# Hair-on-hide jewelry box

**Who and why**
- For buyers of our white hair-on-hide home accessories, who keep rings, bracelets and chains on a dresser.
- They want a handmade-looking box that shows everything at one glance when it opens.

**What it holds**
- At least 12 rings, about 20 mm outside, upright and separate.
- Two places for bracelets and earrings, each at least 60 x 105 mm.
- One place for chains laid straight, at least 190 x 40 mm.
- Each of these three at least 45 mm deep below the rim.
- Nothing inside may scratch soft gold or pearls.
- Contents up to 1.5 kg, also while the box is carried.

**Size and mass**
- Shut, at most 270 mm long, 230 mm deep and 115 mm high, everything included.
- Open, it stands on a 300 mm deep shelf against a wall.
- Empty, at most 2 kg.

**Use**
- One finger opens it, with 5 N at most.
- The lid stays open by itself, and the empty box stands steady.
- With the base held, a hand may push the open lid back with 25 N at its front edge without damage.
- Five openings a day for ten years, about 18,000.
- Shut, the rims meet to within 1 mm, to keep most dust out.
- Dry bedrooms. No lock, no power.

**Look**
- White hair-on-hide on all visible outer faces, with visible hand-style stitching.
- No unfinished surface in sight, open or shut.

**Volume and cost**
- 300 a year.
- Works cost about 90 euros a box; one-off tooling under 1,500 euros.

**Design reasoning**

## What the brief asks of the structure

The contents load is small. I take 20 N on the floor, a third above the 1.5 kg asked.

The open lid is the hard case. I take 32 N on its finger tab instead of 25 N at the edge. The tab's middle is 195 mm from the hinge pins, so the moment is 32 x 0.195 = 6.2 N·m, or 3.1 N·m a hinge. With 25 N at a front corner, one hinge could take most of 25 x 0.2 = 5 N·m. This settles the hinge, the wall thickness and the wall material.

The shelf settles the opening angle. The lid leans back a little past upright, so that its weight holds it open against a light knock, but at 110 degrees the box would need about 301 mm of shelf. At 97 degrees it needs about 260 mm.

## Arranging the jewelry

| Choice | Alternative | Why it loses |
|---|---|---|
| Three bays in a row, a long one behind | Long bay down one side | With the other three side by side at 60 mm each, it is already 263 x 225 mm, and the ring bay grows to 190 mm |
| One fixed level | Lift-out tray over a second level | Hides half the contents; two 45 mm levels under a 36 mm lid already make 126 mm, without their floors |
| Quadrant hinges with stays | Butt hinges and a chain | The chain hangs among the jewelry and needs its own fixings |
| The same | Hinges with a stop at the knuckle | A stop 5 mm from the pin takes 3.1 / 0.005 = 620 N; a stay about 20 mm out takes 155 N |
| Separate hide panels | One band round the box | It needs 880 mm of unblemished skin, and one bad notch scraps it all |

The rings set the depth of the front bays. Six soft rolls, each 21.2 mm wide when covered, stand at a 20.2 mm pitch, which presses the slits shut and makes the bays 121.2 mm deep. Five slits take three 20 mm rings each, so 15 rings. The crowns lie 8 mm below the rim, with 23.6 mm between them and the lid's padding.

The bays are 67.7 mm wide and the covered dividers 5.2 mm, so the inside is 213.4 mm long. The rear bay is 45 mm wide. With covered walls of 13.8 mm, the body is 241 x 199 mm.

## A wall thick enough to hide the stay

Each hinge is an L-shaped pair of brass leaves let into the rims. A curved stay, 2 mm thick, joins them and sinks into the side walls when the lid shuts. Its pocket is 4 mm wide, which leaves 4 mm of wood on each side of a 12 mm wall. A 9 mm wall would leave only 0.55 mm beside the 7.9 mm recess for the leaf.

The pocket is 20 mm deep in the base and 22 mm in the lid. The lid's walls are 33.8 mm high, so 5.8 mm remains between pocket and top panel.

At the stop, the stay pulls the leaves away from the wood. The two screws in each side leg sit on average 36 mm from the pin, so each takes about 3,100 / (2 x 36) = 43 N, or up to 70 N with the push at a corner. They are 2 x 16 mm screws with 13 mm in the wood. They enter the edge of the board near a corner, where fibreboard tends to split, so the walls are plywood.

The floor and top hold no screws and are 6 mm MDF. At 12 mm, the two would add 230 x 188 x 12 mm³ x 0.75 g/cm³ = 0.39 kg and use up the mass limit. The floor is glued up into a rebate on a ledge 7.7 mm wide, about 6,200 mm² in all. Carrying 20 N loads that glue to 0.003 MPa.

## Lifting and closing without a catch

I estimate the lid at 0.6 kg, with its centre 100 mm from the pins. A finger under the front lifts it with 0.6 x 9.81 x 100 / 200 = 3 N. A magnet could use up the 2 N that remains, so weight alone keeps the lid shut.

A brass tab projects 5 mm at the front. It is 2 mm thick and let 1 mm into the lid's rim. It lands on the base's suede and so keeps the rims 0.4 mm apart.

## Covering the core

The hide is 1.2 mm thick. Front and back panels go round the corners and 3 mm onto the side walls; the side panels press against them on the flat. A joint on an upright corner would be rubbed open by hands. The top panel does end on the lid's upper edge, so that joint will wear first. Each panel is sewn while flat, then cemented to the core.

Inside, 0.6 mm suede runs over the rims and down the walls. The dividers' tenons pass through slits in it and are glued into the wood. Suede covers then go over the dividers and press on the neighbouring suede at both ends.

The pads' flaps run on past the card and meet edge to edge in the corners of the bay. Flaps that ended with the card would leave a 1.2 mm notch at each corner, with bare board in it.

Small nicks remain in the covering beside the tab's rounded ends and round the hinge leaves and knuckles, where a little wood would show. The recesses for the brass, and 1 mm of the outer face round them, are therefore painted to match the suede. So is the top of the ring board, 5 mm in from its long edges, because the rounded ends of the rolls leave chinks of about 1 x 3 mm above it. The model doesn't have this paint yet.

## Making 300 a year

| Pieces | Material | Process | What it asks of the shape |
|---|---|---|---|
| Eight walls | Plywood, 12 mm | Sawn, routed with the outer face on the table, then on edge; recesses for the brass painted | Joints gauged from the outer face, so the plywood's thickness may vary |
| Floor, top, ring board, risers | MDF, 6 and 4 mm | Sawn; ring board painted along its long edges | Plain rectangles with 0.6 mm of play |
| Dividers | MDF, 4 mm | Sawn, shoulders and housings routed | Tenons 0.3 mm short of the housings' floors |
| Hide panels | Hair-on-hide | Steel-rule dies | Hair all one way; no laser, which singes it |
| Linings, pads, covers | Suede | Steel-rule dies, folded and glued | Mitres and windows cut flat; raw edges end out of sight |
| Roll covers | Suede | Stretched over a form | Rounded, closed ends |
| Ring rolls | Foam | Cut from one profile | One D section |
| Pad fillings | Card, foam wadding | Steel-rule dies | Smaller than the bay by the suede round them |
| Tab | Brass C260 | Cut from sheet, milled, tumbled, polished, varnished | Rounded finger edge |

Hinges with pins and stays, 18 brass screws and waxed thread are bought. Making hinges for 300 boxes would need fixtures that the cost aim can't carry. The same aim puts plywood and MDF under the hide, where nobody sees them, and favours steel-rule dies over moulds.

## Closing the box up in order

1. Paint the recesses for the brass and the long edges of the ring board, and let them dry. Glue the bare dividers to the floor, then push the four walls onto floor and tenons. Keep the stay pockets free of glue.
2. Glue the linings on, then the sewn hide and the bottom cover.
3. Lay the covers over the dividers, the long one first. Fit the floor pads and the ring pad.
4. Lay the hinges in the base with the stays in their pockets, and screw them down.
5. Build the lid the same way, with its pad and tab. Offer it up open and screw it to the hinges.

## Checking against the brief

| Target | Verdict |
|---|---|
| 12 rings | Room for 15; grip on different bands to be tested |
| Two places of 60 x 105 mm | Met: 67.7 x 121.2 mm |
| Chains, 190 x 40 mm | Met: 213.4 x 45 mm |
| 45 mm deep | Met: 56.2 mm above the floor pads |
| Nothing scratches | Met where jewelry lies: suede throughout; the brass is confined to the rims and the stays between them |
| 1.5 kg carried | Met by calculation at 20 N: 0.003 MPa on the floor's glue, where MDF itself holds about 0.5 MPa |
| 270 x 230 x 115 mm shut | Met: 242 x 207 x 103 mm over stitches, tab and hinge knuckles |
| 300 mm shelf | Met: about 260 mm |
| 2 kg empty | Met: 1.65 kg |
| 5 N to open | About 3 N; to be confirmed on a finished lid |
| Stays open, stands steady | Met by calculation while nobody pushes it: the lid's centre is about 35 mm behind the pins, and about the rear edge the base's 1.05 kg x 98 mm outweighs the lid's 0.6 kg x 37 mm |
| 25 N on the open lid | Sized for 32 N at the middle; stays and screws to be tested, also with 25 N at a corner |
| 18,000 openings | To be tested on the bought hinges |
| Rims within 1 mm | Met as drawn: 0.4 mm, with 0.6 mm left for warp and uneven suede; to be gauged on the first boxes |
| White hide and stitching | Met: front, back, sides and top, each panel sewn all round |
| No unfinished surface | Suede closes the pad corners; met once paint covers the wood beside the tab, round the hinges and under the roll ends |
| Works cost and tooling | Not costed; bought hinges, hidden sheet materials and steel-rule dies serve it. Before release, materials and labour must be added up against 90 euros, and the dies against 1,500 |

The weak spots are these:

- If nobody holds the base, a push of about 3 N at the top of the open lid tips the empty box. A heavier base would help, but the mass limit leaves only 0.35 kg for it, which adds 0.35 x 9.81 x 98 / 264 = 1.3 N. This stays open: whoever set the brief must say whether 3 N is steady enough, or about 4 N with that ballast, or else allow more mass.
- The pockets suit one pattern of hinge, so they must be checked against the pair that is bought.
- The rim is no seal, and small nicks remain beside the tab's rounded ends and round the hinge leaves and knuckles, with painted wood in them.

design.py (build123d, millimetres) builds the pieces and their assembly, and ends with product, the parts list, where each made piece names the folder of its shop programs. Its other words: bodies: what moves as one, the first standing still; joins: how the copies of a body hold; joints: a tree, each at 0 in the pose drawn; holds_by: the pair that keeps a setting, or hand, or load; stops: copies that meet at the end of a range; followers: pushed along until they touch; order: each copy with the way it comes from, and how far; show: about six seconds of the product at work; carries: the load of its use; yearly: how many are made in a year; spec: the ratings, loads, sizes and flows of such a product.

FILE: design.py
from math import asin, atan2, degrees, hypot

from build123d import *


# Box
LENGTH, DEPTH, BASE_HEIGHT, OPEN = 241, 199, 66, 97
HEIGHT, GAP = 102, 0.4  # shut, and between the shut rims
HIDE, SUEDE, WALL = 1.2, 0.6, 12
PANEL, LIP = 6, 4  # floor and top, and the lip that a rebate leaves
TONGUE = 11  # the ends of front and back, gauged from the outer face whatever the plywood's thickness
CORNER, FOLD = 1.5, 1  # rounds on the wood, under the hide and under the suede
PLAY, SAWN_PLAY = 0.2, 0.6  # round routed and round sawn pieces
BUTT = WALL + SUEDE - PLAY  # where two linings press together in a corner
CORE_L, CORE_D = LENGTH - 2 * HIDE, DEPTH - 2 * HIDE
INSIDE_L, INSIDE_D = CORE_L - 2 * (WALL + SUEDE), CORE_D - 2 * (WALL + SUEDE)
PANEL_L, PANEL_D = CORE_L - 2 * LIP - SAWN_PLAY, CORE_D - 2 * LIP - SAWN_PLAY
BASE_WALL = BASE_HEIGHT - 2 * SUEDE
LID_WALL = HEIGHT - BASE_HEIGHT - GAP - SUEDE - HIDE

# Seams
SEAM, PITCH = CORNER + HIDE, 3.7
THREAD, NEEDLE, SLANT = 0.6, 1.5, -35  # the needle's point cuts a slanted slit of that length
STITCH_W, STITCH_H = 0.5, 0.4
TAIL = 3  # how far the front and back hides lie on the side walls, past the corners

# Dividers, pads and ring rolls
BOARD = 4
HOUSING, CROSS_HOUSING, SHOULDER = 4, 1.5, 6  # deep in a wall and in the long divider, and stopped below the rim
HOUSING_W = BOARD + PLAY
CARD, WADDING = 2, 10  # inside the pads
FLAP, TUCK = 15, SUEDE  # the suede turned behind a card, and its fold
ROLLS, FOAM = 6, 20
SQUEEZE = 1  # a roll is that much wider than its place
ROLL_SINK, ROLL_END = 8, 3  # below the rim, and the round at each end
DIVIDER, ROLL_PITCH = BOARD + 2 * SUEDE, FOAM + 2 * SUEDE - SQUEEZE
INSIDE_H = BASE_HEIGHT - SUEDE - PANEL
BAY_W, BAY_D = (INSIDE_L - 2 * DIVIDER) / 3, ROLLS * ROLL_PITCH
REAR_D, ROLL_L = INSIDE_D - BAY_D - DIVIDER, BAY_W + 2 * PLAY
FOAM_L = ROLL_L - ROLL_END  # the cover draws its sawn ends round
RISER_H = INSIDE_H - ROLL_SINK - SUEDE - FOAM - BOARD
BAY_Y = (BAY_D - INSIDE_D) / 2
LONG_Y, SHORT_X = BAY_Y + (BAY_D + DIVIDER) / 2, (BAY_W + DIVIDER) / 2
SHORTS, DIVIDER_H = (-SHORT_X, SHORT_X), INSIDE_H - SUEDE

# A bought pair of solid brass quadrant hinges; their origin is on the pin, in the plane of the stay
LEG_W, SIDE_LEG, REAR_LEG, REAR_W, REAR_ROUND, INSIDE_R = 7.5, 44, 32.5, 8.5, 5.5, 1.6
LEAF, LEAF_GAP = 3.2, 0.2  # a leaf's thickness, and the gap between the shut leaves
LEAF_SCREWS = [(0, LEG_W / 2 - SIDE_LEG), (0, -31), (-6, -6), (-21.5, -6)]
KNUCKLES, KNUCKLE_R, NECK = 5, 2, 3
BACK_ROUND, SET_BACK = 1, 0.5  # the round behind a knuckle, and the pin's place behind the box
PIN, PIN_END, FREE_BORE = 2, 0.2, 2.1  # fast in the lid leaf as sold, and free in the base leaf
LEAF_BACK = LEAF + LEAF_GAP / 2
HINGE_X, HINGE_Y, HINGE_Z = (CORE_L - WALL) / 2, DEPTH / 2 + SET_BACK, SUEDE + GAP / 2
RECESS = LEAF_BACK - HINGE_Z
HINGE_NOTCH = RECESS + SUEDE + PLAY  # in the hide
STAY, STAY_OUT, STAY_PLAY = 2, 19, 0.3
STAY_IN, HOOK_OUT, HOOK, HEEL, TIP = 13, 22.5, 3.2, 6, 0.8
SLOT_W, SLOT_OUT = STAY + STAY_PLAY, STAY_OUT + STAY_PLAY
SLOT_IN, SLOT_LIP = STAY_IN - 0.1, 0.5  # the slot's ends follow the stay's arcs, flat across, with rounded lips
POCKET_W, POCKET_IN, POCKET_OUT = WALL - 2 * LIP, 5, 24.5
POCKET, LID_POCKET = 20, 22  # the shut stay lies on the floor of the first, and well clear of the second's
TIP_R, TIP_Z = HOOK_OUT - TIP, LEAF_BACK + HOOK - TIP
STAY_SWING = degrees(asin((POCKET + HINGE_Z - TIP) / hypot(TIP_R, TIP_Z)) - atan2(TIP_Z, TIP_R))  # down to the pocket's floor

# Tab
TAB_W, TAB_D, TAB, TAB_OUT, TAB_EDGE, TAB_CORNER = 53, 19, 2, 5, 1, 1.2
TAB_SCREWS = [(-15, 0), (15, 0)]
TAB_Y = (TAB_D - DEPTH) / 2 - TAB_OUT
TAB_RECESS = TAB - GAP - SUEDE
TAB_NOTCH = TAB - GAP  # in hide and suede

# Countersunk wood screws 2 x 16, with a 90 degree head
SCREW, SCREW_L, HEAD, POINT = 2, 16, 4, 2.4
CROSS, CROSS_W, CROSS_H = 2.2, 0.5, 0.9
SCREW_HOLE, PILOT, PILOT_L = 2.2, 1.4, 16.5
SINK = 0.15  # the heads lie below the brass, so that they don't meet
COUNTERSINK = HEAD + 2 * SINK

# Base and lid are alike: z = 0 is the wooden rim. A wall has x along it and y inward from its outer face.
PLACE = {"front": Pos(0, -CORE_D / 2), "right": Pos(CORE_L / 2, 0) * Rot(Z=90),
         "back": Pos(0, CORE_D / 2) * Rot(Z=180), "left": Pos(-CORE_L / 2, 0) * Rot(Z=270)}
SPAN = {"front": CORE_L, "right": CORE_D, "back": CORE_L, "left": CORE_D}
HINGE_SCREWS = [(hand * (HINGE_X + x), HINGE_Y + y) for hand in (1, -1) for x, y in LEAF_SCREWS]
DIVIDER_ENDS = [(x, (WALL - CORE_D) / 2) for x in SHORTS] + [(hand * (CORE_L - WALL) / 2, LONG_Y) for hand in (1, -1)]
STANDING = (Align.CENTER, Align.CENTER, Align.MIN)
HANGING = (Align.CENTER, Align.MIN, Align.MAX)


def leaf_plan(rear):
    """The L of a right-hand leaf, up to y = rear."""
    with BuildSketch() as plan:
        with Locations((LEG_W / 2, 0)):
            Rectangle(REAR_LEG, REAR_W, align=Align.MAX)
            fillet(plan.vertices().group_by(Axis.X)[0].sort_by(Axis.Y)[0], REAR_ROUND)
        Rectangle(LEG_W, SIDE_LEG - LEG_W / 2, align=(Align.CENTER, Align.MAX))
        with Locations(LEAF_SCREWS[0]):
            Circle(LEG_W / 2)
        fillet(plan.vertices().sort_by_distance((-LEG_W / 2, -REAR_W))[0], INSIDE_R)
        split(bisect_by=Plane.XZ.offset(-rear))
    return plan.sketch


def at_hinges(shape, side):
    """A shape of the right hinge and its mirror image, as they lie on one wall."""
    right = Pos(HINGE_X, HINGE_Y) * shape
    return [PLACE[side].inverse() * each for each in (right, right.mirror(Plane.YZ))]


def leaf_recesses(side):
    return at_hinges(offset(leaf_plan(0), PLAY, kind=Kind.INTERSECTION), side)


def stay_pockets(side):
    with BuildSketch() as pocket:
        with Locations((0, -POCKET_IN)):
            SlotOverall(POCKET_OUT - POCKET_IN, POCKET_W, rotation=90, align=(Align.MAX, Align.CENTER))
            Rectangle(POCKET_W / 2, POCKET_W, align=(Align.MIN, Align.MAX))
    return at_hinges(pocket.sketch, side)


def on_wall(side, places):
    """Those of the places that lie on one wall, as it sees them."""
    seen = [(PLACE[side].inverse() * Pos(place)).position for place in places]
    return [p for p in seen if 0 < p.Y < WALL and abs(p.X) < SPAN[side] / 2 - 2 * LIP]


def pilots(side, lid):
    return on_wall(side, HINGE_SCREWS + [(x, TAB_Y + y) for x, y in TAB_SCREWS if lid])


def housings(side, lid):
    return [] if lid else [p.X for p in on_wall(side, DIVIDER_ENDS)]


def housing_outline(x):
    """A stopped housing for a divider's tenon; y = 0 is the wooden rim."""
    with BuildSketch() as outline:
        with Locations((x, -SHOULDER - INSIDE_H / 2)):
            SlotCenterToCenter(INSIDE_H, HOUSING_W, rotation=90)
    return outline.sketch


def wall(side, lid=False):
    # Plywood, rebated for the panel and housed for the dividers; the side walls take the tongues of front and back
    is_side, height = side in ("left", "right"), LID_WALL if lid else BASE_WALL
    length = CORE_D if is_side else CORE_L - 2 * LIP
    seats = ((leaf_recesses(side), RECESS), (stay_pockets(side), LID_POCKET if lid else POCKET))
    housed = [Plane.XZ.offset(-WALL) * housing_outline(x) for x in housings(side, lid)]
    rebate, remains = (TONGUE, LIP) if is_side else (WALL - LIP + SAWN_PLAY, TONGUE)
    with BuildPart() as part:
        Box(length, WALL, height, align=HANGING)
        fillet(part.edges().filter_by(Axis.X).group_by(Axis.Z)[-1].sort_by(Axis.Y)[-1], FOLD)
        with Locations((0, LIP, PANEL - height)):
            Box(length, WALL, PANEL, align=HANGING, mode=Mode.SUBTRACT)
        if is_side:
            fillet(part.edges().filter_by(Axis.Z).group_by(Axis.Y)[0], CORNER)
        with Locations((-length / 2, remains), (length / 2, remains)):
            Box(2 * rebate, WALL, height, align=HANGING, mode=Mode.SUBTRACT)
        for shape in housed:
            extrude(shape, HOUSING, mode=Mode.SUBTRACT)
        if lid and side == "front":
            Box(TAB_W + 2 * PLAY, WALL, TAB_RECESS, align=HANGING, mode=Mode.SUBTRACT)
        for shapes, depth in seats:
            for shape in shapes:
                extrude(shape, depth, dir=(0, 0, -1), mode=Mode.SUBTRACT)
        for place in pilots(side, lid):
            with Locations(place):
                Hole(PILOT / 2, PILOT_L)
    return part.part


def make_base_front(): return wall("front")
def make_base_back(): return wall("back")
def make_base_left(): return wall("left")
def make_base_right(): return wall("right")
def make_lid_front(): return wall("front", lid=True)
def make_lid_back(): return wall("back", lid=True)
def make_lid_left(): return wall("right", lid=True)  # the lid is turned over, which changes its hands
def make_lid_right(): return wall("left", lid=True)


def board(length, width, thickness):
    with BuildPart() as part:
        Box(length, width, thickness, align=STANDING)
    return part.part


def make_floor(): return board(PANEL_L, PANEL_D, PANEL)
def make_top(): return board(PANEL_L, PANEL_D, PANEL)
def make_ring_board(): return board(BAY_W - SAWN_PLAY, BAY_D - SAWN_PLAY, BOARD)
def make_riser(): return board(BAY_D - SAWN_PLAY, RISER_H, BOARD)


def lining_plan(side):
    """Mitred at the corners, with windows for the brass."""
    half, reach, windows = SPAN[side] / 2, WALL + SUEDE, leaf_recesses(side)
    end = [(half, 0), (half - WALL + FOLD, WALL - FOLD), (half - BUTT, WALL), (half - BUTT, reach)]
    with BuildSketch() as plan:
        Polygon(*end, *[(-x, y) for x, y in end[::-1]], align=None)
        with Locations(PLACE[side].inverse()):
            with Locations((-CORE_L / 2, CORE_D / 2), (CORE_L / 2, CORE_D / 2)):
                Rectangle(WALL, WALL, mode=Mode.SUBTRACT if side == "back" else Mode.ADD)
            RectangleRounded(CORE_L, CORE_D, CORNER, mode=Mode.INTERSECT)
        split(bisect_by=Plane.XZ.offset(-reach))
        add(windows, mode=Mode.SUBTRACT)
    return plan.sketch


def lining(side, lid=False):
    """Suede over the rim and down the wall, slit to pass the dividers' tenons."""
    plan, height = lining_plan(side), LID_WALL if lid else BASE_WALL
    with BuildPart() as part:
        with BuildSketch(Plane.YZ) as section:
            with Locations((0, PANEL - height)):
                Rectangle(WALL + SUEDE, height - PANEL + SUEDE, align=Align.MIN)
                fillet(section.vertices().group_by(Axis.Y)[-1].sort_by(Axis.X)[-1], FOLD + SUEDE)
            with Locations((WALL, 0)):
                RectangleRounded(2 * WALL, height, FOLD, align=Align.MAX, mode=Mode.SUBTRACT)
        extrude(amount=SPAN[side] / 2, both=True)
        extrude(plan, height, both=True, mode=Mode.INTERSECT)
        for x in housings(side, lid):
            with Locations((x, WALL, PLAY - SHOULDER)):
                Box(HOUSING_W, SUEDE, height, align=HANGING, mode=Mode.SUBTRACT)
        if lid and side == "front":
            with Locations((0, 0, SUEDE)):
                Box(TAB_W + 2 * PLAY, 2 * WALL, TAB_NOTCH, align=HANGING, mode=Mode.SUBTRACT)
    return part.part


def make_base_front_lining(): return lining("front")
def make_base_back_lining(): return lining("back")
def make_base_left_lining(): return lining("left")
def make_base_right_lining(): return lining("right")
def make_lid_front_lining(): return lining("front", lid=True)
def make_lid_back_lining(): return lining("back", lid=True)
def make_lid_left_lining(): return lining("right", lid=True)
def make_lid_right_lining(): return lining("left", lid=True)


# Notches for the brass: place, width and depth. The upper seam dips round them, by (place, drop) right of the middle
HINGE_NOTCHES = [(hand * (HINGE_X + (LEG_W - REAR_LEG) / 2), REAR_LEG + 2 * PLAY, HINGE_NOTCH) for hand in (1, -1)]
TAB_NOTCHES = [(0, TAB_W + 2 * PLAY, TAB_NOTCH)]
PAST_HINGE, PAST_TAB = HINGE_X + LEG_W / 2 - REAR_LEG - PLAY - SEAM, TAB_W / 2 + PLAY + SEAM
HINGE_DIP = [(PAST_HINGE - PITCH / 2, 0), (PAST_HINGE, HINGE_NOTCH)]
TAB_DIP = [(PAST_TAB, TAB_NOTCH), (PAST_TAB + PITCH, 0)]

# A hide panel: width and height. The side panels press against the tails of front and back
SIDE_W = CORE_D - 2 * (CORNER + TAIL - PLAY)
BASE_FACE, BASE_SIDE = ((width, BASE_WALL + SUEDE) for width in (LENGTH, SIDE_W))
LID_FACE, LID_SIDE = ((width, LID_WALL + SUEDE) for width in (LENGTH, SIDE_W))


def seam(width, height, dip=()):
    """Thread, drawn through the hide, which closes round it: each stitch runs from the foot of one slit to the head of the next."""
    x, y = width / 2 - SEAM, height / 2 - SEAM
    right = [Vector(at, y - drop) for at, drop in dip] + [Vector(x, y - (dip[-1][1] if dip else 0)), Vector(x, -y)]
    corners = right + [Vector(-p.X, p.Y) for p in right[::-1]]
    lean = Vector(NEEDLE - THREAD, 0).rotate(Axis.Z, SLANT)
    slits, stitches = [], []
    for start, end in zip(corners, corners[1:] + corners[:1]):
        count = round((end - start).length / PITCH)
        step = (end - start) / count
        run = step - lean if step.dot(lean) > 0 else step + lean
        slits += [start + step * i for i in range(count)]
        stitches.append((run, [start + step * (i + 0.5) for i in range(count)]))
    with BuildPart() as part:
        with BuildSketch(Plane.XY.offset(HIDE)):
            for run, places in stitches:
                with Locations(places):
                    SlotCenterToCenter(run.length, STITCH_W, rotation=degrees(atan2(run.Y, run.X)))
        extrude(amount=STITCH_H)
        with BuildSketch():
            with Locations(slits):
                SlotOverall(NEEDLE, THREAD, rotation=SLANT)
        extrude(amount=HIDE + STITCH_H / 2)
    return part.part


def hide(width, height, notches=()):
    # Hair side up; each end goes right round a corner. Its hand-rubbed edges are square
    with BuildPart() as part:
        with BuildSketch(Plane.XZ):
            with Locations((0, HIDE - width / 2)):
                RectangleRounded(width, width, CORNER + HIDE)
                RectangleRounded(width - 2 * HIDE, width - 2 * HIDE, CORNER, mode=Mode.SUBTRACT)
            Rectangle(width, 2 * (CORNER + TAIL), mode=Mode.INTERSECT)
        extrude(amount=height / 2, both=True)
        for x, notch, depth in notches:
            with Locations((x, height / 2)):
                Box(notch, 2 * depth, 2 * HIDE, mode=Mode.SUBTRACT)
    return part.part


def make_base_front_hide(): return hide(*BASE_FACE)
def make_base_back_hide(): return hide(*BASE_FACE, HINGE_NOTCHES)
def make_base_side_hide(): return board(*BASE_SIDE, HIDE)
def make_lid_front_hide(): return hide(*LID_FACE, TAB_NOTCHES)
def make_lid_back_hide(): return hide(*LID_FACE, HINGE_NOTCHES)
def make_lid_side_hide(): return board(*LID_SIDE, HIDE)
def make_base_front_seam(): return seam(*BASE_FACE)
def make_base_back_seam(): return seam(*BASE_FACE, HINGE_DIP)
def make_base_side_seam(): return seam(*BASE_SIDE)
def make_lid_front_seam(): return seam(*LID_FACE, TAB_DIP)
def make_lid_back_seam(): return seam(*LID_FACE, HINGE_DIP)
def make_lid_side_seam(): return seam(*LID_SIDE)
def make_top_seam(): return seam(LENGTH, DEPTH)


def make_top_hide():
    with BuildPart() as part:
        with BuildSketch():
            RectangleRounded(LENGTH, DEPTH, CORNER + HIDE)
        extrude(amount=HIDE)
    return part.part


def make_bottom_cover():
    # Suede under the box
    with BuildPart() as part:
        with BuildSketch():
            RectangleRounded(CORE_L, CORE_D, CORNER)
        extrude(amount=SUEDE)
    return part.part


# A pad: the width and depth of its card
WRAP = 2 * (TUCK + SUEDE)
LID_PAD = (INSIDE_L - WRAP, INSIDE_D - WRAP, CARD + WADDING)
REAR_PAD, BAY_PAD = (INSIDE_L - WRAP, REAR_D - WRAP, CARD), (BAY_W - WRAP, BAY_D - WRAP, CARD)


def pad_block(width, depth, filling, skin=0):
    """The room inside a pad's suede, larger by skin; its upright corners are square, to fill those of the bay."""
    with BuildPart() as part:
        with Locations((0, 0, filling / 2)):
            Box(width + 2 * (TUCK + skin), depth + 2 * (TUCK + skin), filling + 2 * skin)
        edges = part.edges()
        fillet(edges - edges.filter_by(Axis.Z), TUCK + skin)
    return part.part


def pad(width, depth, filling):
    """Suede over a card, with four flaps turned behind it; their mitred edges meet at the corners."""
    outer, inner = pad_block(width, depth, filling, SUEDE), pad_block(width, depth, filling)
    with BuildPart() as part:
        add(outer)
        Box(width - 2 * FLAP, depth - 2 * FLAP, filling, mode=Mode.SUBTRACT)
        add(inner, mode=Mode.SUBTRACT)
    return part.part


def make_lid_pad(): return pad(*LID_PAD)
def make_rear_pad(): return pad(*REAR_PAD)
def make_bay_pad(): return pad(*BAY_PAD)
def make_lid_card(): return board(*LID_PAD[:2], CARD)
def make_lid_wadding(): return board(*LID_PAD[:2], WADDING)
def make_rear_card(): return board(*REAR_PAD)
def make_bay_card(): return board(*BAY_PAD)


def divider(span, depths, housed=()):
    # Its shoulders stand clear of the suede, under the cover, and a tenon goes on into each housing
    left, right = (span / 2 + SUEDE + depth - SAWN_PLAY / 2 for depth in depths)
    grooves = [Plane.XZ.offset(BOARD / 2 - CROSS_HOUSING) * Pos(Y=DIVIDER_H) * housing_outline(x) for x in housed]
    with BuildPart() as part:
        Box(span - 2 * SAWN_PLAY, BOARD, DIVIDER_H, align=STANDING)
        fillet(part.edges().filter_by(Axis.X).group_by(Axis.Z)[-1], FOLD)
        with Locations(((right - left) / 2, 0)):
            Box(left + right, BOARD, DIVIDER_H - SHOULDER, align=STANDING)
        for shape in grooves:
            extrude(shape, CROSS_HOUSING, mode=Mode.SUBTRACT)
    return part.part


def divider_cover(span, housed=()):
    """Laid on after the linings, and pressing at both ends on the suede it meets."""
    with BuildPart() as part:
        with BuildSketch(Plane.YZ):
            RectangleRounded(DIVIDER, 2 * INSIDE_H, FOLD + SUEDE)
            RectangleRounded(BOARD, 2 * DIVIDER_H, FOLD, mode=Mode.SUBTRACT)
            split(bisect_by=Plane.XZ, keep=Keep.BOTTOM)
        extrude(amount=span / 2 + PLAY, both=True)
        for x in housed:
            with Locations((x, -DIVIDER / 2, DIVIDER_H - SHOULDER + PLAY)):
                Box(HOUSING_W, SUEDE, DIVIDER_H, align=HANGING, mode=Mode.SUBTRACT)
    return part.part


def make_long_divider(): return divider(INSIDE_L, (HOUSING, HOUSING), SHORTS)
def make_short_divider(): return divider(BAY_D, (HOUSING, CROSS_HOUSING))
def make_long_divider_cover(): return divider_cover(INSIDE_L, SHORTS)
def make_short_divider_cover(): return divider_cover(BAY_D)


def roll(length, skin=0, end=0):
    """A D section on z = 0, larger than the foam by skin, with its ends rounded."""
    with BuildPart() as part:
        with BuildSketch(Plane.YZ):
            with Locations((0, FOAM / 2)):
                Circle(FOAM / 2 + skin)
                Rectangle(FOAM + 2 * skin, FOAM / 2, align=(Align.CENTER, Align.MAX))
            split(bisect_by=Plane.XZ, keep=Keep.BOTTOM)
        extrude(amount=length / 2, both=True)
        if end:
            ends = part.faces().filter_by(Axis.X).edges()
            fillet(ends - ends.group_by(Axis.Z)[0], end)
    return part.part


def make_ring_roll(): return roll(FOAM_L)
def roll_inside(): return roll(ROLL_L - 2 * SUEDE, 0, ROLL_END - SUEDE)


def make_roll_cover():
    """Suede, stretched over the foam and down round both its ends."""
    outer, inner = roll(ROLL_L, SUEDE, ROLL_END), roll_inside()
    with BuildPart() as part:
        add(outer)
        add(inner, mode=Mode.SUBTRACT)
    return part.part


def knuckles(first):
    """Where every other knuckle begins and ends along the pin."""
    pitch = (REAR_LEG + PLAY) / KNUCKLES
    return [(LEG_W / 2 - (i + 1) * pitch + PLAY, LEG_W / 2 - i * pitch) for i in range(first, KNUCKLES, 2)]


def leaf_outline(first):
    plate = leaf_plan(-NECK)
    with BuildSketch() as outline:
        add(plate)
        for start, end in knuckles(first):
            with Locations((start, -NECK)):
                Rectangle(end - start, NECK + KNUCKLE_R, align=Align.MIN)
    return outline.sketch

def leaf(first, bore):
    outline = leaf_outline(first)
    with BuildPart() as part:
        with BuildSketch(Plane.YZ) as section:
            with Locations((KNUCKLE_R, -LEAF_BACK)):
                Rectangle(SIDE_LEG + KNUCKLE_R, LEAF, align=(Align.MAX, Align.MIN))
                Rectangle(2 * KNUCKLE_R, LEAF_BACK, align=(Align.MAX, Align.MIN))
            fillet(section.vertices().group_by(Axis.X)[-1].sort_by(Axis.Y)[0], BACK_ROUND)
            Circle(KNUCKLE_R)
            Circle(bore / 2, mode=Mode.SUBTRACT)
        extrude(amount=REAR_LEG, both=True)
        extrude(outline, 2 * LEAF, both=True, mode=Mode.INTERSECT)
        with BuildSketch(Plane.YZ):
            Circle(SLOT_OUT)
            Circle(SLOT_IN, mode=Mode.SUBTRACT)
        extrude(amount=SLOT_W / 2, both=True, mode=Mode.SUBTRACT)
        fillet(part.edges().filter_by(Axis.X).filter_by_position(Axis.Y, -SLOT_OUT, 1 - SLOT_IN), SLOT_LIP)
        with Locations([(x, y, -LEAF_GAP / 2) for x, y in LEAF_SCREWS]):
            CounterSinkHole(SCREW_HOLE / 2, COUNTERSINK / 2, counter_sink_angle=90)
    return part.part


def make_base_leaf_right(): return leaf(1, FREE_BORE)
def make_base_leaf_left(): return leaf(1, FREE_BORE).mirror(Plane.YZ)
def make_lid_leaf_left(): return leaf(0, PIN)
def make_lid_leaf_right(): return leaf(0, PIN).mirror(Plane.YZ)


def stay_outline():
    """An arc about the pin, with a hook behind each leaf; the round heel keeps it clear of the pocket's end."""
    end = -LEAF_BACK - HOOK
    with BuildSketch() as half:
        Circle(STAY_OUT)
        with Locations((0, end)):
            Rectangle(HOOK_OUT, HOOK, align=Align.MIN)
            Rectangle(2 * HOOK_OUT, 2 * HOOK_OUT, align=Align.MIN, mode=Mode.INTERSECT)
        Circle(STAY_IN, mode=Mode.SUBTRACT)
        fillet(half.vertices().group_by(Axis.X)[-1], TIP)
        fillet(half.vertices().sort_by_distance((STAY_OUT, -LEAF_BACK))[0], SLOT_LIP)
        fillet(half.vertices().group_by(Axis.Y)[0].sort_by(Axis.X)[0], HEEL)
        middle = Plane.XZ.rotated((0, 0, OPEN / 2))
        split(bisect_by=middle)
        mirror(about=middle)
    return half.sketch


def make_stay():
    outline = stay_outline()
    with BuildPart() as part:
        extrude(outline, STAY / 2, both=True)
    return part.part


def make_tab():
    with BuildPart() as part:
        with BuildSketch():
            RectangleRounded(TAB_W, TAB_D, TAB_CORNER)
        extrude(amount=TAB)
        fillet(part.edges().group_by(Axis.Z)[-1], TAB_EDGE)
        with Locations([(x, y, TAB) for x, y in TAB_SCREWS]):
            CounterSinkHole(SCREW_HOLE / 2, COUNTERSINK / 2, counter_sink_angle=90)
    return part.part


def make_pin():
    with BuildPart() as part:
        Cylinder(PIN / 2, REAR_LEG, rotation=(0, 90, 0))
        chamfer(part.edges().filter_by(GeomType.CIRCLE), PIN_END)
    return part.part


def make_screw():
    with BuildPart() as part:
        with BuildSketch(Plane.XZ):
            Polygon((0, 0), (0, -SCREW_L), (SCREW / 20, -SCREW_L), (SCREW / 2, POINT - SCREW_L),
                    (SCREW / 2, (SCREW - HEAD) / 2), (HEAD / 2, 0), align=None)
        revolve(axis=Axis.Z)
        with BuildSketch(Plane.XZ, Plane.YZ):
            Polygon((-CROSS / 2, 0), (-CROSS_W, -CROSS_H), (CROSS_W, -CROSS_H), (CROSS / 2, 0), align=None)
        extrude(amount=CROSS_W / 2, both=True, mode=Mode.SUBTRACT)
    return part.part


def outside(side, height):
    """Where a hide panel lies on its wall."""
    return PLACE[side] * Pos(Z=(SUEDE - height) / 2) * Rot(X=90)


PIVOT = Pos(0, HINGE_Y, HINGE_Z)
BASE = Pos(Z=SUEDE + BASE_WALL)
LID = BASE * PIVOT * Rot(X=-OPEN) * Rot(Y=180) * PIVOT.inverse()
FLOOR = Pos(Z=SUEDE + PANEL)
RING_BAY = FLOOR * Pos(2 * SHORT_X, BAY_Y)

if __name__ == "__main__":
    base, lid = ({side: half * place for side, place in PLACE.items()} for half in (BASE, LID))
    base_hide, lid_hide = ({side: half * outside(side, h) for side in PLACE} for half, h in ((BASE, BASE_WALL), (LID, LID_WALL)))
    ends = ("left", "right")
    top = LID * Pos(Z=-LID_WALL) * Rot(Y=180)
    lid_pad = LID * Pos(Z=PANEL + SUEDE - LID_WALL)
    rear_pad = FLOOR * Pos(0, (INSIDE_D - REAR_D) / 2, SUEDE)
    bay_pads = [FLOOR * Pos(x, BAY_Y, SUEDE) for x in (-2 * SHORT_X, 0)]
    shorts = [FLOOR * Pos(x, BAY_Y) * Rot(Z=90) for x in SHORTS]
    risers = [RING_BAY * Pos(0, 0, RISER_H / 2) * Rot(Z=turn) * Pos(0, BAY_W / 2) * Rot(X=90) for turn in (90, 270)]
    rolls = [RING_BAY * Pos(Z=RISER_H + BOARD) * place for place in GridLocations(0, ROLL_PITCH, 1, ROLLS)]
    right, left = PIVOT * Pos(X=HINGE_X), PIVOT * Pos(X=-HINGE_X)
    pins = [BASE * PIVOT * Pos(X=x) for x, _, _ in HINGE_NOTCHES]
    tab = LID * Pos(0, TAB_Y, -TAB_RECESS)
    screws = [half * Pos(x, y, LEAF - RECESS - SINK) for half in (BASE, LID) for x, y in HINGE_SCREWS]
    screws += [tab * Pos(x, y, TAB - SINK) for x, y in TAB_SCREWS]
    base_side_hide, base_side_seam, lid_side_hide = make_base_side_hide(), make_base_side_seam(), make_lid_side_hide()
    lid_side_seam, screw = make_lid_side_seam(), make_screw()
    assembly = Compound(children=[
        Pos(Z=SUEDE) * make_floor(),  # Floor-1
        base["front"] * make_base_front(),  # Base front-1
        base["back"] * make_base_back(),  # Base back-1
        base["left"] * make_base_left(),  # Base left-1
        base["right"] * make_base_right(),  # Base right-1
        base["front"] * make_base_front_lining(),  # Base front lining-1
        base["back"] * make_base_back_lining(),  # Base back lining-1
        base["left"] * make_base_left_lining(),  # Base left lining-1
        base["right"] * make_base_right_lining(),  # Base right lining-1
        base_hide["front"] * make_base_front_hide(),  # Base front hide-1
        base_hide["front"] * make_base_front_seam(),  # Base front seam-1
        base_hide["back"] * make_base_back_hide(),  # Base back hide-1
        base_hide["back"] * make_base_back_seam(),  # Base back seam-1
        *[base_hide[side] * base_side_hide for side in ends],  # Base side hide
        *[base_hide[side] * base_side_seam for side in ends],  # Base side seam
        make_bottom_cover(),  # Bottom cover-1
        FLOOR * Pos(Y=LONG_Y) * make_long_divider(),  # Long divider-1
        FLOOR * Pos(Y=LONG_Y) * make_long_divider_cover(),  # Long divider cover-1
        *[place * make_short_divider() for place in shorts],  # Short divider
        *[place * make_short_divider_cover() for place in shorts],  # Short divider cover
        rear_pad * make_rear_card(),  # Rear card-1
        rear_pad * make_rear_pad(),  # Rear pad-1
        *[place * make_bay_card() for place in bay_pads],  # Bay card
        *[place * make_bay_pad() for place in bay_pads],  # Bay pad
        *[place * make_riser() for place in risers],  # Riser
        RING_BAY * Pos(Z=RISER_H) * make_ring_board(),  # Ring board-1
        *[place * make_ring_roll() for place in rolls],  # Ring roll
        *[place * make_roll_cover() for place in rolls],  # Roll cover
        LID * Pos(Z=-LID_WALL) * make_top(),  # Top-1
        lid["front"] * make_lid_front(),  # Lid front-1
        lid["back"] * make_lid_back(),  # Lid back-1
        lid["right"] * make_lid_left(),  # Lid left-1
        lid["left"] * make_lid_right(),  # Lid right-1
        lid["front"] * make_lid_front_lining(),  # Lid front lining-1
        lid["back"] * make_lid_back_lining(),  # Lid back lining-1
        lid["right"] * make_lid_left_lining(),  # Lid left lining-1
        lid["left"] * make_lid_right_lining(),  # Lid right lining-1
        lid_hide["front"] * make_lid_front_hide(),  # Lid front hide-1
        lid_hide["back"] * make_lid_back_hide(),  # Lid back hide-1
        lid_hide["front"] * make_lid_front_seam(),  # Lid front seam-1
        lid_hide["back"] * make_lid_back_seam(),  # Lid back seam-1
        *[lid_hide[side] * lid_side_hide for side in ends[::-1]],  # Lid side hide
        *[lid_hide[side] * lid_side_seam for side in ends[::-1]],  # Lid side seam
        top * make_top_hide(),  # Top hide-1
        top * make_top_seam(),  # Top seam-1
        lid_pad * make_lid_card(),  # Lid card-1
        lid_pad * Pos(Z=CARD) * make_lid_wadding(),  # Lid wadding-1
        lid_pad * make_lid_pad(),  # Lid pad-1
        tab * make_tab(),  # Tab-1
        BASE * right * make_base_leaf_right(),  # Base leaf right-1
        BASE * left * make_base_leaf_left(),  # Base leaf left-1
        LID * left * make_lid_leaf_right(),  # Lid leaf right-1
        LID * right * make_lid_leaf_left(),  # Lid leaf left-1
        *[BASE * hinge * Rot(Z=-90) * Rot(X=90) * make_stay() for hinge in (right, left)],  # Stay
        *[place * make_pin() for place in pins],  # Pin
        *[place * screw for place in screws],  # Screw
    ])

SUEDE_LOOK, HIDE_LOOK, THREAD_LOOK = "#ebe7d9 leather", "#e7e5d9 leather", "#d8c4a2 fabric"
SIDES = ("front", "back", "left", "right")
WALLS = [f"{half} {side}" for half in ("Base", "Lid") for side in SIDES]
STOCK = [("plywood", "plywood", WALLS),
         ("MDF", "MDF", ["Floor", "Top", "Long divider", "Short divider", "Ring board", "Riser"]),
         ("leather", HIDE_LOOK, [f"{half} {side} hide" for half in ("Base", "Lid") for side in ("front", "back", "side")] + ["Top hide"]),
         ("leather", SUEDE_LOOK, [f"{name} lining" for name in WALLS] + ["Lid pad", "Rear pad", "Bay pad", "Bottom cover",
                                                                       "Long divider cover", "Short divider cover", "Roll cover"]),
         ("card", "white card", ["Lid card", "Rear card", "Bay card"]),
         ("foam", "white foam", ["Ring roll", "Lid wadding"]),
         ("brass C260", "polished brass", ["Tab"])]
HINGES = f"solid brass quadrant hinge {SIDE_LEG} x {REAR_LEG} with stay, sold as a left and right pair"
HINGE_PARTS = ["Base leaf right", "Base leaf left", "Lid leaf right", "Lid leaf left", "Stay", "Pin"]
THREADS = {"Base front seam": 1.6, "Base back seam": 1.55, "Base side seam": 1.35, "Top seam": 2.3,
           "Lid front seam": 1.45, "Lid back seam": 1.4, "Lid side seam": 1.2}
SEWN = {"Base": [("Base front hide-1", "Base front seam-1"), ("Base back hide-1", "Base back seam-1"),
                 ("Base side hide-1", "Base side seam-1"), ("Base side hide-2", "Base side seam-2")],
        "Lid": [("Lid front hide-1", "Lid front seam-1"), ("Lid back hide-1", "Lid back seam-1"),
                ("Lid side hide-1", "Lid side seam-1"), ("Lid side hide-2", "Lid side seam-2"), ("Top hide-1", "Top seam-1")]}
PANELS, COVERS = {"Base": "Floor-1", "Lid": "Top-1"}, {"Base": "Bottom cover-1", "Lid": "Top hide-1"}
HANDS = {"right": 1, "left": 2}
X, Z, ALONG_LID, OFF_LID = Vector(1, 0, 0), Vector(0, 0, 1), -LID.y_axis.direction, LID.z_axis.direction
FORWARD = Vector(0, -1, 0)
AXIS = (BASE * PIVOT).position
PER_HALF = len(HINGE_SCREWS)  # screws in the base's leaves, and in the lid's


def copies(name, last, first=1):
    return [f"{name}-{i}" for i in range(first, last + 1)]


def put(names, way=Z, travel=80, **more):
    return {"put": [names] if isinstance(names, str) else names, "from": way, "travel": travel, **more}


def group(name, steps, way=Z, travel=80):
    return [{"group": name, "steps": steps}, put("@" + name, way, travel)]


def pad_steps(name, i, way=Z):
    wadding = [put("Lid wadding-1", way)] if name == "Lid" else []
    return group(f"{name} pad {i}", [{"put": [f"{name} card-{i}"]}, *wadding, {"put": [f"{name} pad-{i}"], "in_place": "wound"}], way)


def half_steps(half, front, inward, dividers=()):
    """Walls round the panel and onto the dividers' tenons, then the linings, then the sewn hide."""
    ways = [front, -front, -X, X, -inward]
    steps = [{"put": [PANELS[half]]}, *dividers] + [put(f"{half} {side}-1", way, 20) for side, way in zip(SIDES, ways)]
    steps += [put(f"{half} {side} lining-1", inward) for side in SIDES]
    for (panel, thread), way in zip(SEWN[half], ways):
        steps += group("sewn " + panel, [{"put": [panel]}, {"put": [thread], "in_place": "threaded"}], way, 20)
    return steps


def glued(half):
    """The core, its linings, and the hide right out to its edges."""
    walls, hides = [f"{half} {side}-1" for side in SIDES], [panel for panel, _ in SEWN[half]]
    pairs = [(face, end) for face in walls[:2] for end in walls[2:]]
    pairs += [(face, end) for face in hides[:2] for end in walls[2:] + hides[2:4]]
    for side, core, panel in zip(SIDES, walls, hides):
        pairs += [(core, other) for other in (PANELS[half], f"{half} {side} lining-1", panel, COVERS[half])]
    return pairs + [(PANELS[half], COVERS[half])]


DIVIDERS = [("Long divider-1", "Long divider cover-1"), *zip(copies("Short divider", 2), copies("Short divider cover", 2))]
PADS = [("Lid", 1, "Top-1"), ("Rear", 1, "Floor-1"), ("Bay", 1, "Floor-1"), ("Bay", 2, "Floor-1")]
WRAPPED_ROLLS = list(zip(copies("Ring roll", ROLLS), copies("Roll cover", ROLLS)))
GLUED = [*glued("Base"), *glued("Lid"), ("Lid wadding-1", "Lid card-1"),
         *[("Top hide-1", panel) for panel, _ in SEWN["Lid"][:4]],
         *DIVIDERS, *WRAPPED_ROLLS,
         *[(core, "Floor-1") for core, _ in DIVIDERS],
         *[("Long divider-1", f"Base {side}-1") for side in SIDES[2:]],
         *[(core, other) for core, _ in DIVIDERS[1:] for other in ("Base front-1", "Long divider-1")],
         *[(f"{name} pad-{i}", other) for name, i, under in PADS for other in (f"{name} card-{i}", under)],
         *[(riser, other) for riser in copies("Riser", 2) for other in ("Floor-1", "Ring board-1")],
         *[(foam, "Ring board-1") for foam, _ in WRAPPED_ROLLS]]

product = {
    "name": "Hair-on-hide jewelry box",
    "yearly": 300,
    "pieces": {
        **{name: {"folder": name.lower().replace(" ", "_"), "material": material, "finish": finish}
           for material, finish, names in STOCK for name in names},
        **{name: {"bought": f"waxed polyester thread {THREAD} mm, {metres} m", "material": "fabric", "finish": THREAD_LOOK}
           for name, metres in THREADS.items()},
        **{name: {"bought": HINGES, "material": "brass C360", "finish": "polished brass"} for name in HINGE_PARTS},
        "Screw": {"bought": f"WOOD {SCREW}x{SCREW_L}", "finish": "brass"}},
    "bodies": {
        "base": ["Floor-1"],
        "lid": ["Top-1", "Lid card-1", "Lid wadding-1", "Lid pad-1", "Tab-1", *[name for pair in SEWN["Lid"] for name in pair],
                *[f"Lid {side}{layer}-1" for side in SIDES for layer in ("", " lining")],
                *[f"Lid leaf {hand}-1" for hand in HANDS], *copies("Pin", 2), *copies("Screw", 2 * PER_HALF + 2, PER_HALF + 1)],
        **{f"{hand} stay": [f"Stay-{i}"] for hand, i in HANDS.items()}},
    "joins": [*[[*pair, "glue"] for pair in GLUED],
              *[[*pair, "sew"] for pairs in SEWN.values() for pair in pairs]],
    "joints": [{"name": "lid", "type": "hinge", "on": "base", "moves": "lid", "at": AXIS, "axis": X, "range": [0, OPEN], "holds_by": "hand"},
               # A stay has no pin: the ends of its two slots guide it on its arc, to within a degree of the lid's stop
               *[{"name": f"{hand} stay", "type": "hinge", "on": "base", "moves": f"{hand} stay", "at": AXIS, "axis": X,
                  "range": [0, STAY_SWING]} for hand in HANDS]],
    "followers": [{"joint": f"{hand} stay", "between": [f"Stay-{i}", f"Lid leaf {hand}-1"], "toward": 1} for hand, i in HANDS.items()],
    "stops": [{"joint": "lid", "at": OPEN, "between": ["Tab-1", "Base front lining-1"]},
              *[{"joint": "lid", "at": 0, "between": [f"Lid leaf {hand}-1", f"Stay-{i}"]} for hand, i in HANDS.items()],
              *[{"joint": f"{hand} stay", "at": at, "between": [f"Stay-{i}", other]} for hand, i in HANDS.items()
                for at, other in ((0, f"Base leaf {hand}-1"), (STAY_SWING, "Base back-1"))]],
    "order": [
        *half_steps("Base", FORWARD, Z, [put("Long divider-1"), put(copies("Short divider", 2), FORWARD, 20)]),
        put("Bottom cover-1", -Z, 10), *[put(cover) for _, cover in DIVIDERS],
        *[step for name, i, _ in PADS[1:] for step in pad_steps(name, i)],
        put(copies("Riser", 2)),
        *group("ring pad", [{"put": ["Ring board-1"]}] + [step for foam, cover in WRAPPED_ROLLS
                                                           for step in group("covered " + foam, [{"put": [foam]}, put(cover)])]),
        *[put([f"Base leaf {hand}-1", f"Lid leaf {hand}-1", f"Stay-{i}", f"Pin-{i}"], Z, 30) for hand, i in HANDS.items()],
        put(copies("Screw", PER_HALF), Z, 15),
        *group("lid", [*half_steps("Lid", ALONG_LID, OFF_LID), *pad_steps("Lid", 1, OFF_LID), put("Tab-1", OFF_LID, 10),
                       put(copies("Screw", 2 * PER_HALF + 2, 2 * PER_HALF + 1), OFF_LID, 15)], -OFF_LID, 30),
        put(copies("Screw", 2 * PER_HALF, PER_HALF + 1), OFF_LID, 15)],
    "show": [{"move": {"lid": OPEN}, "seconds": 2.5}, {"move": {"lid": OPEN}, "seconds": 1}, {"move": {"lid": 0}, "seconds": 2.5}],
    "carries": [{"on": ["Floor-1"], "newtons": 20}],
    "spec": {"size": [LENGTH, None, None], "grams": 1650,
             "loads": [{"on": "Tab-1", "newtons": 32, "way": -OFF_LID}]},  # a hand on the open lid, while the base is held down
}
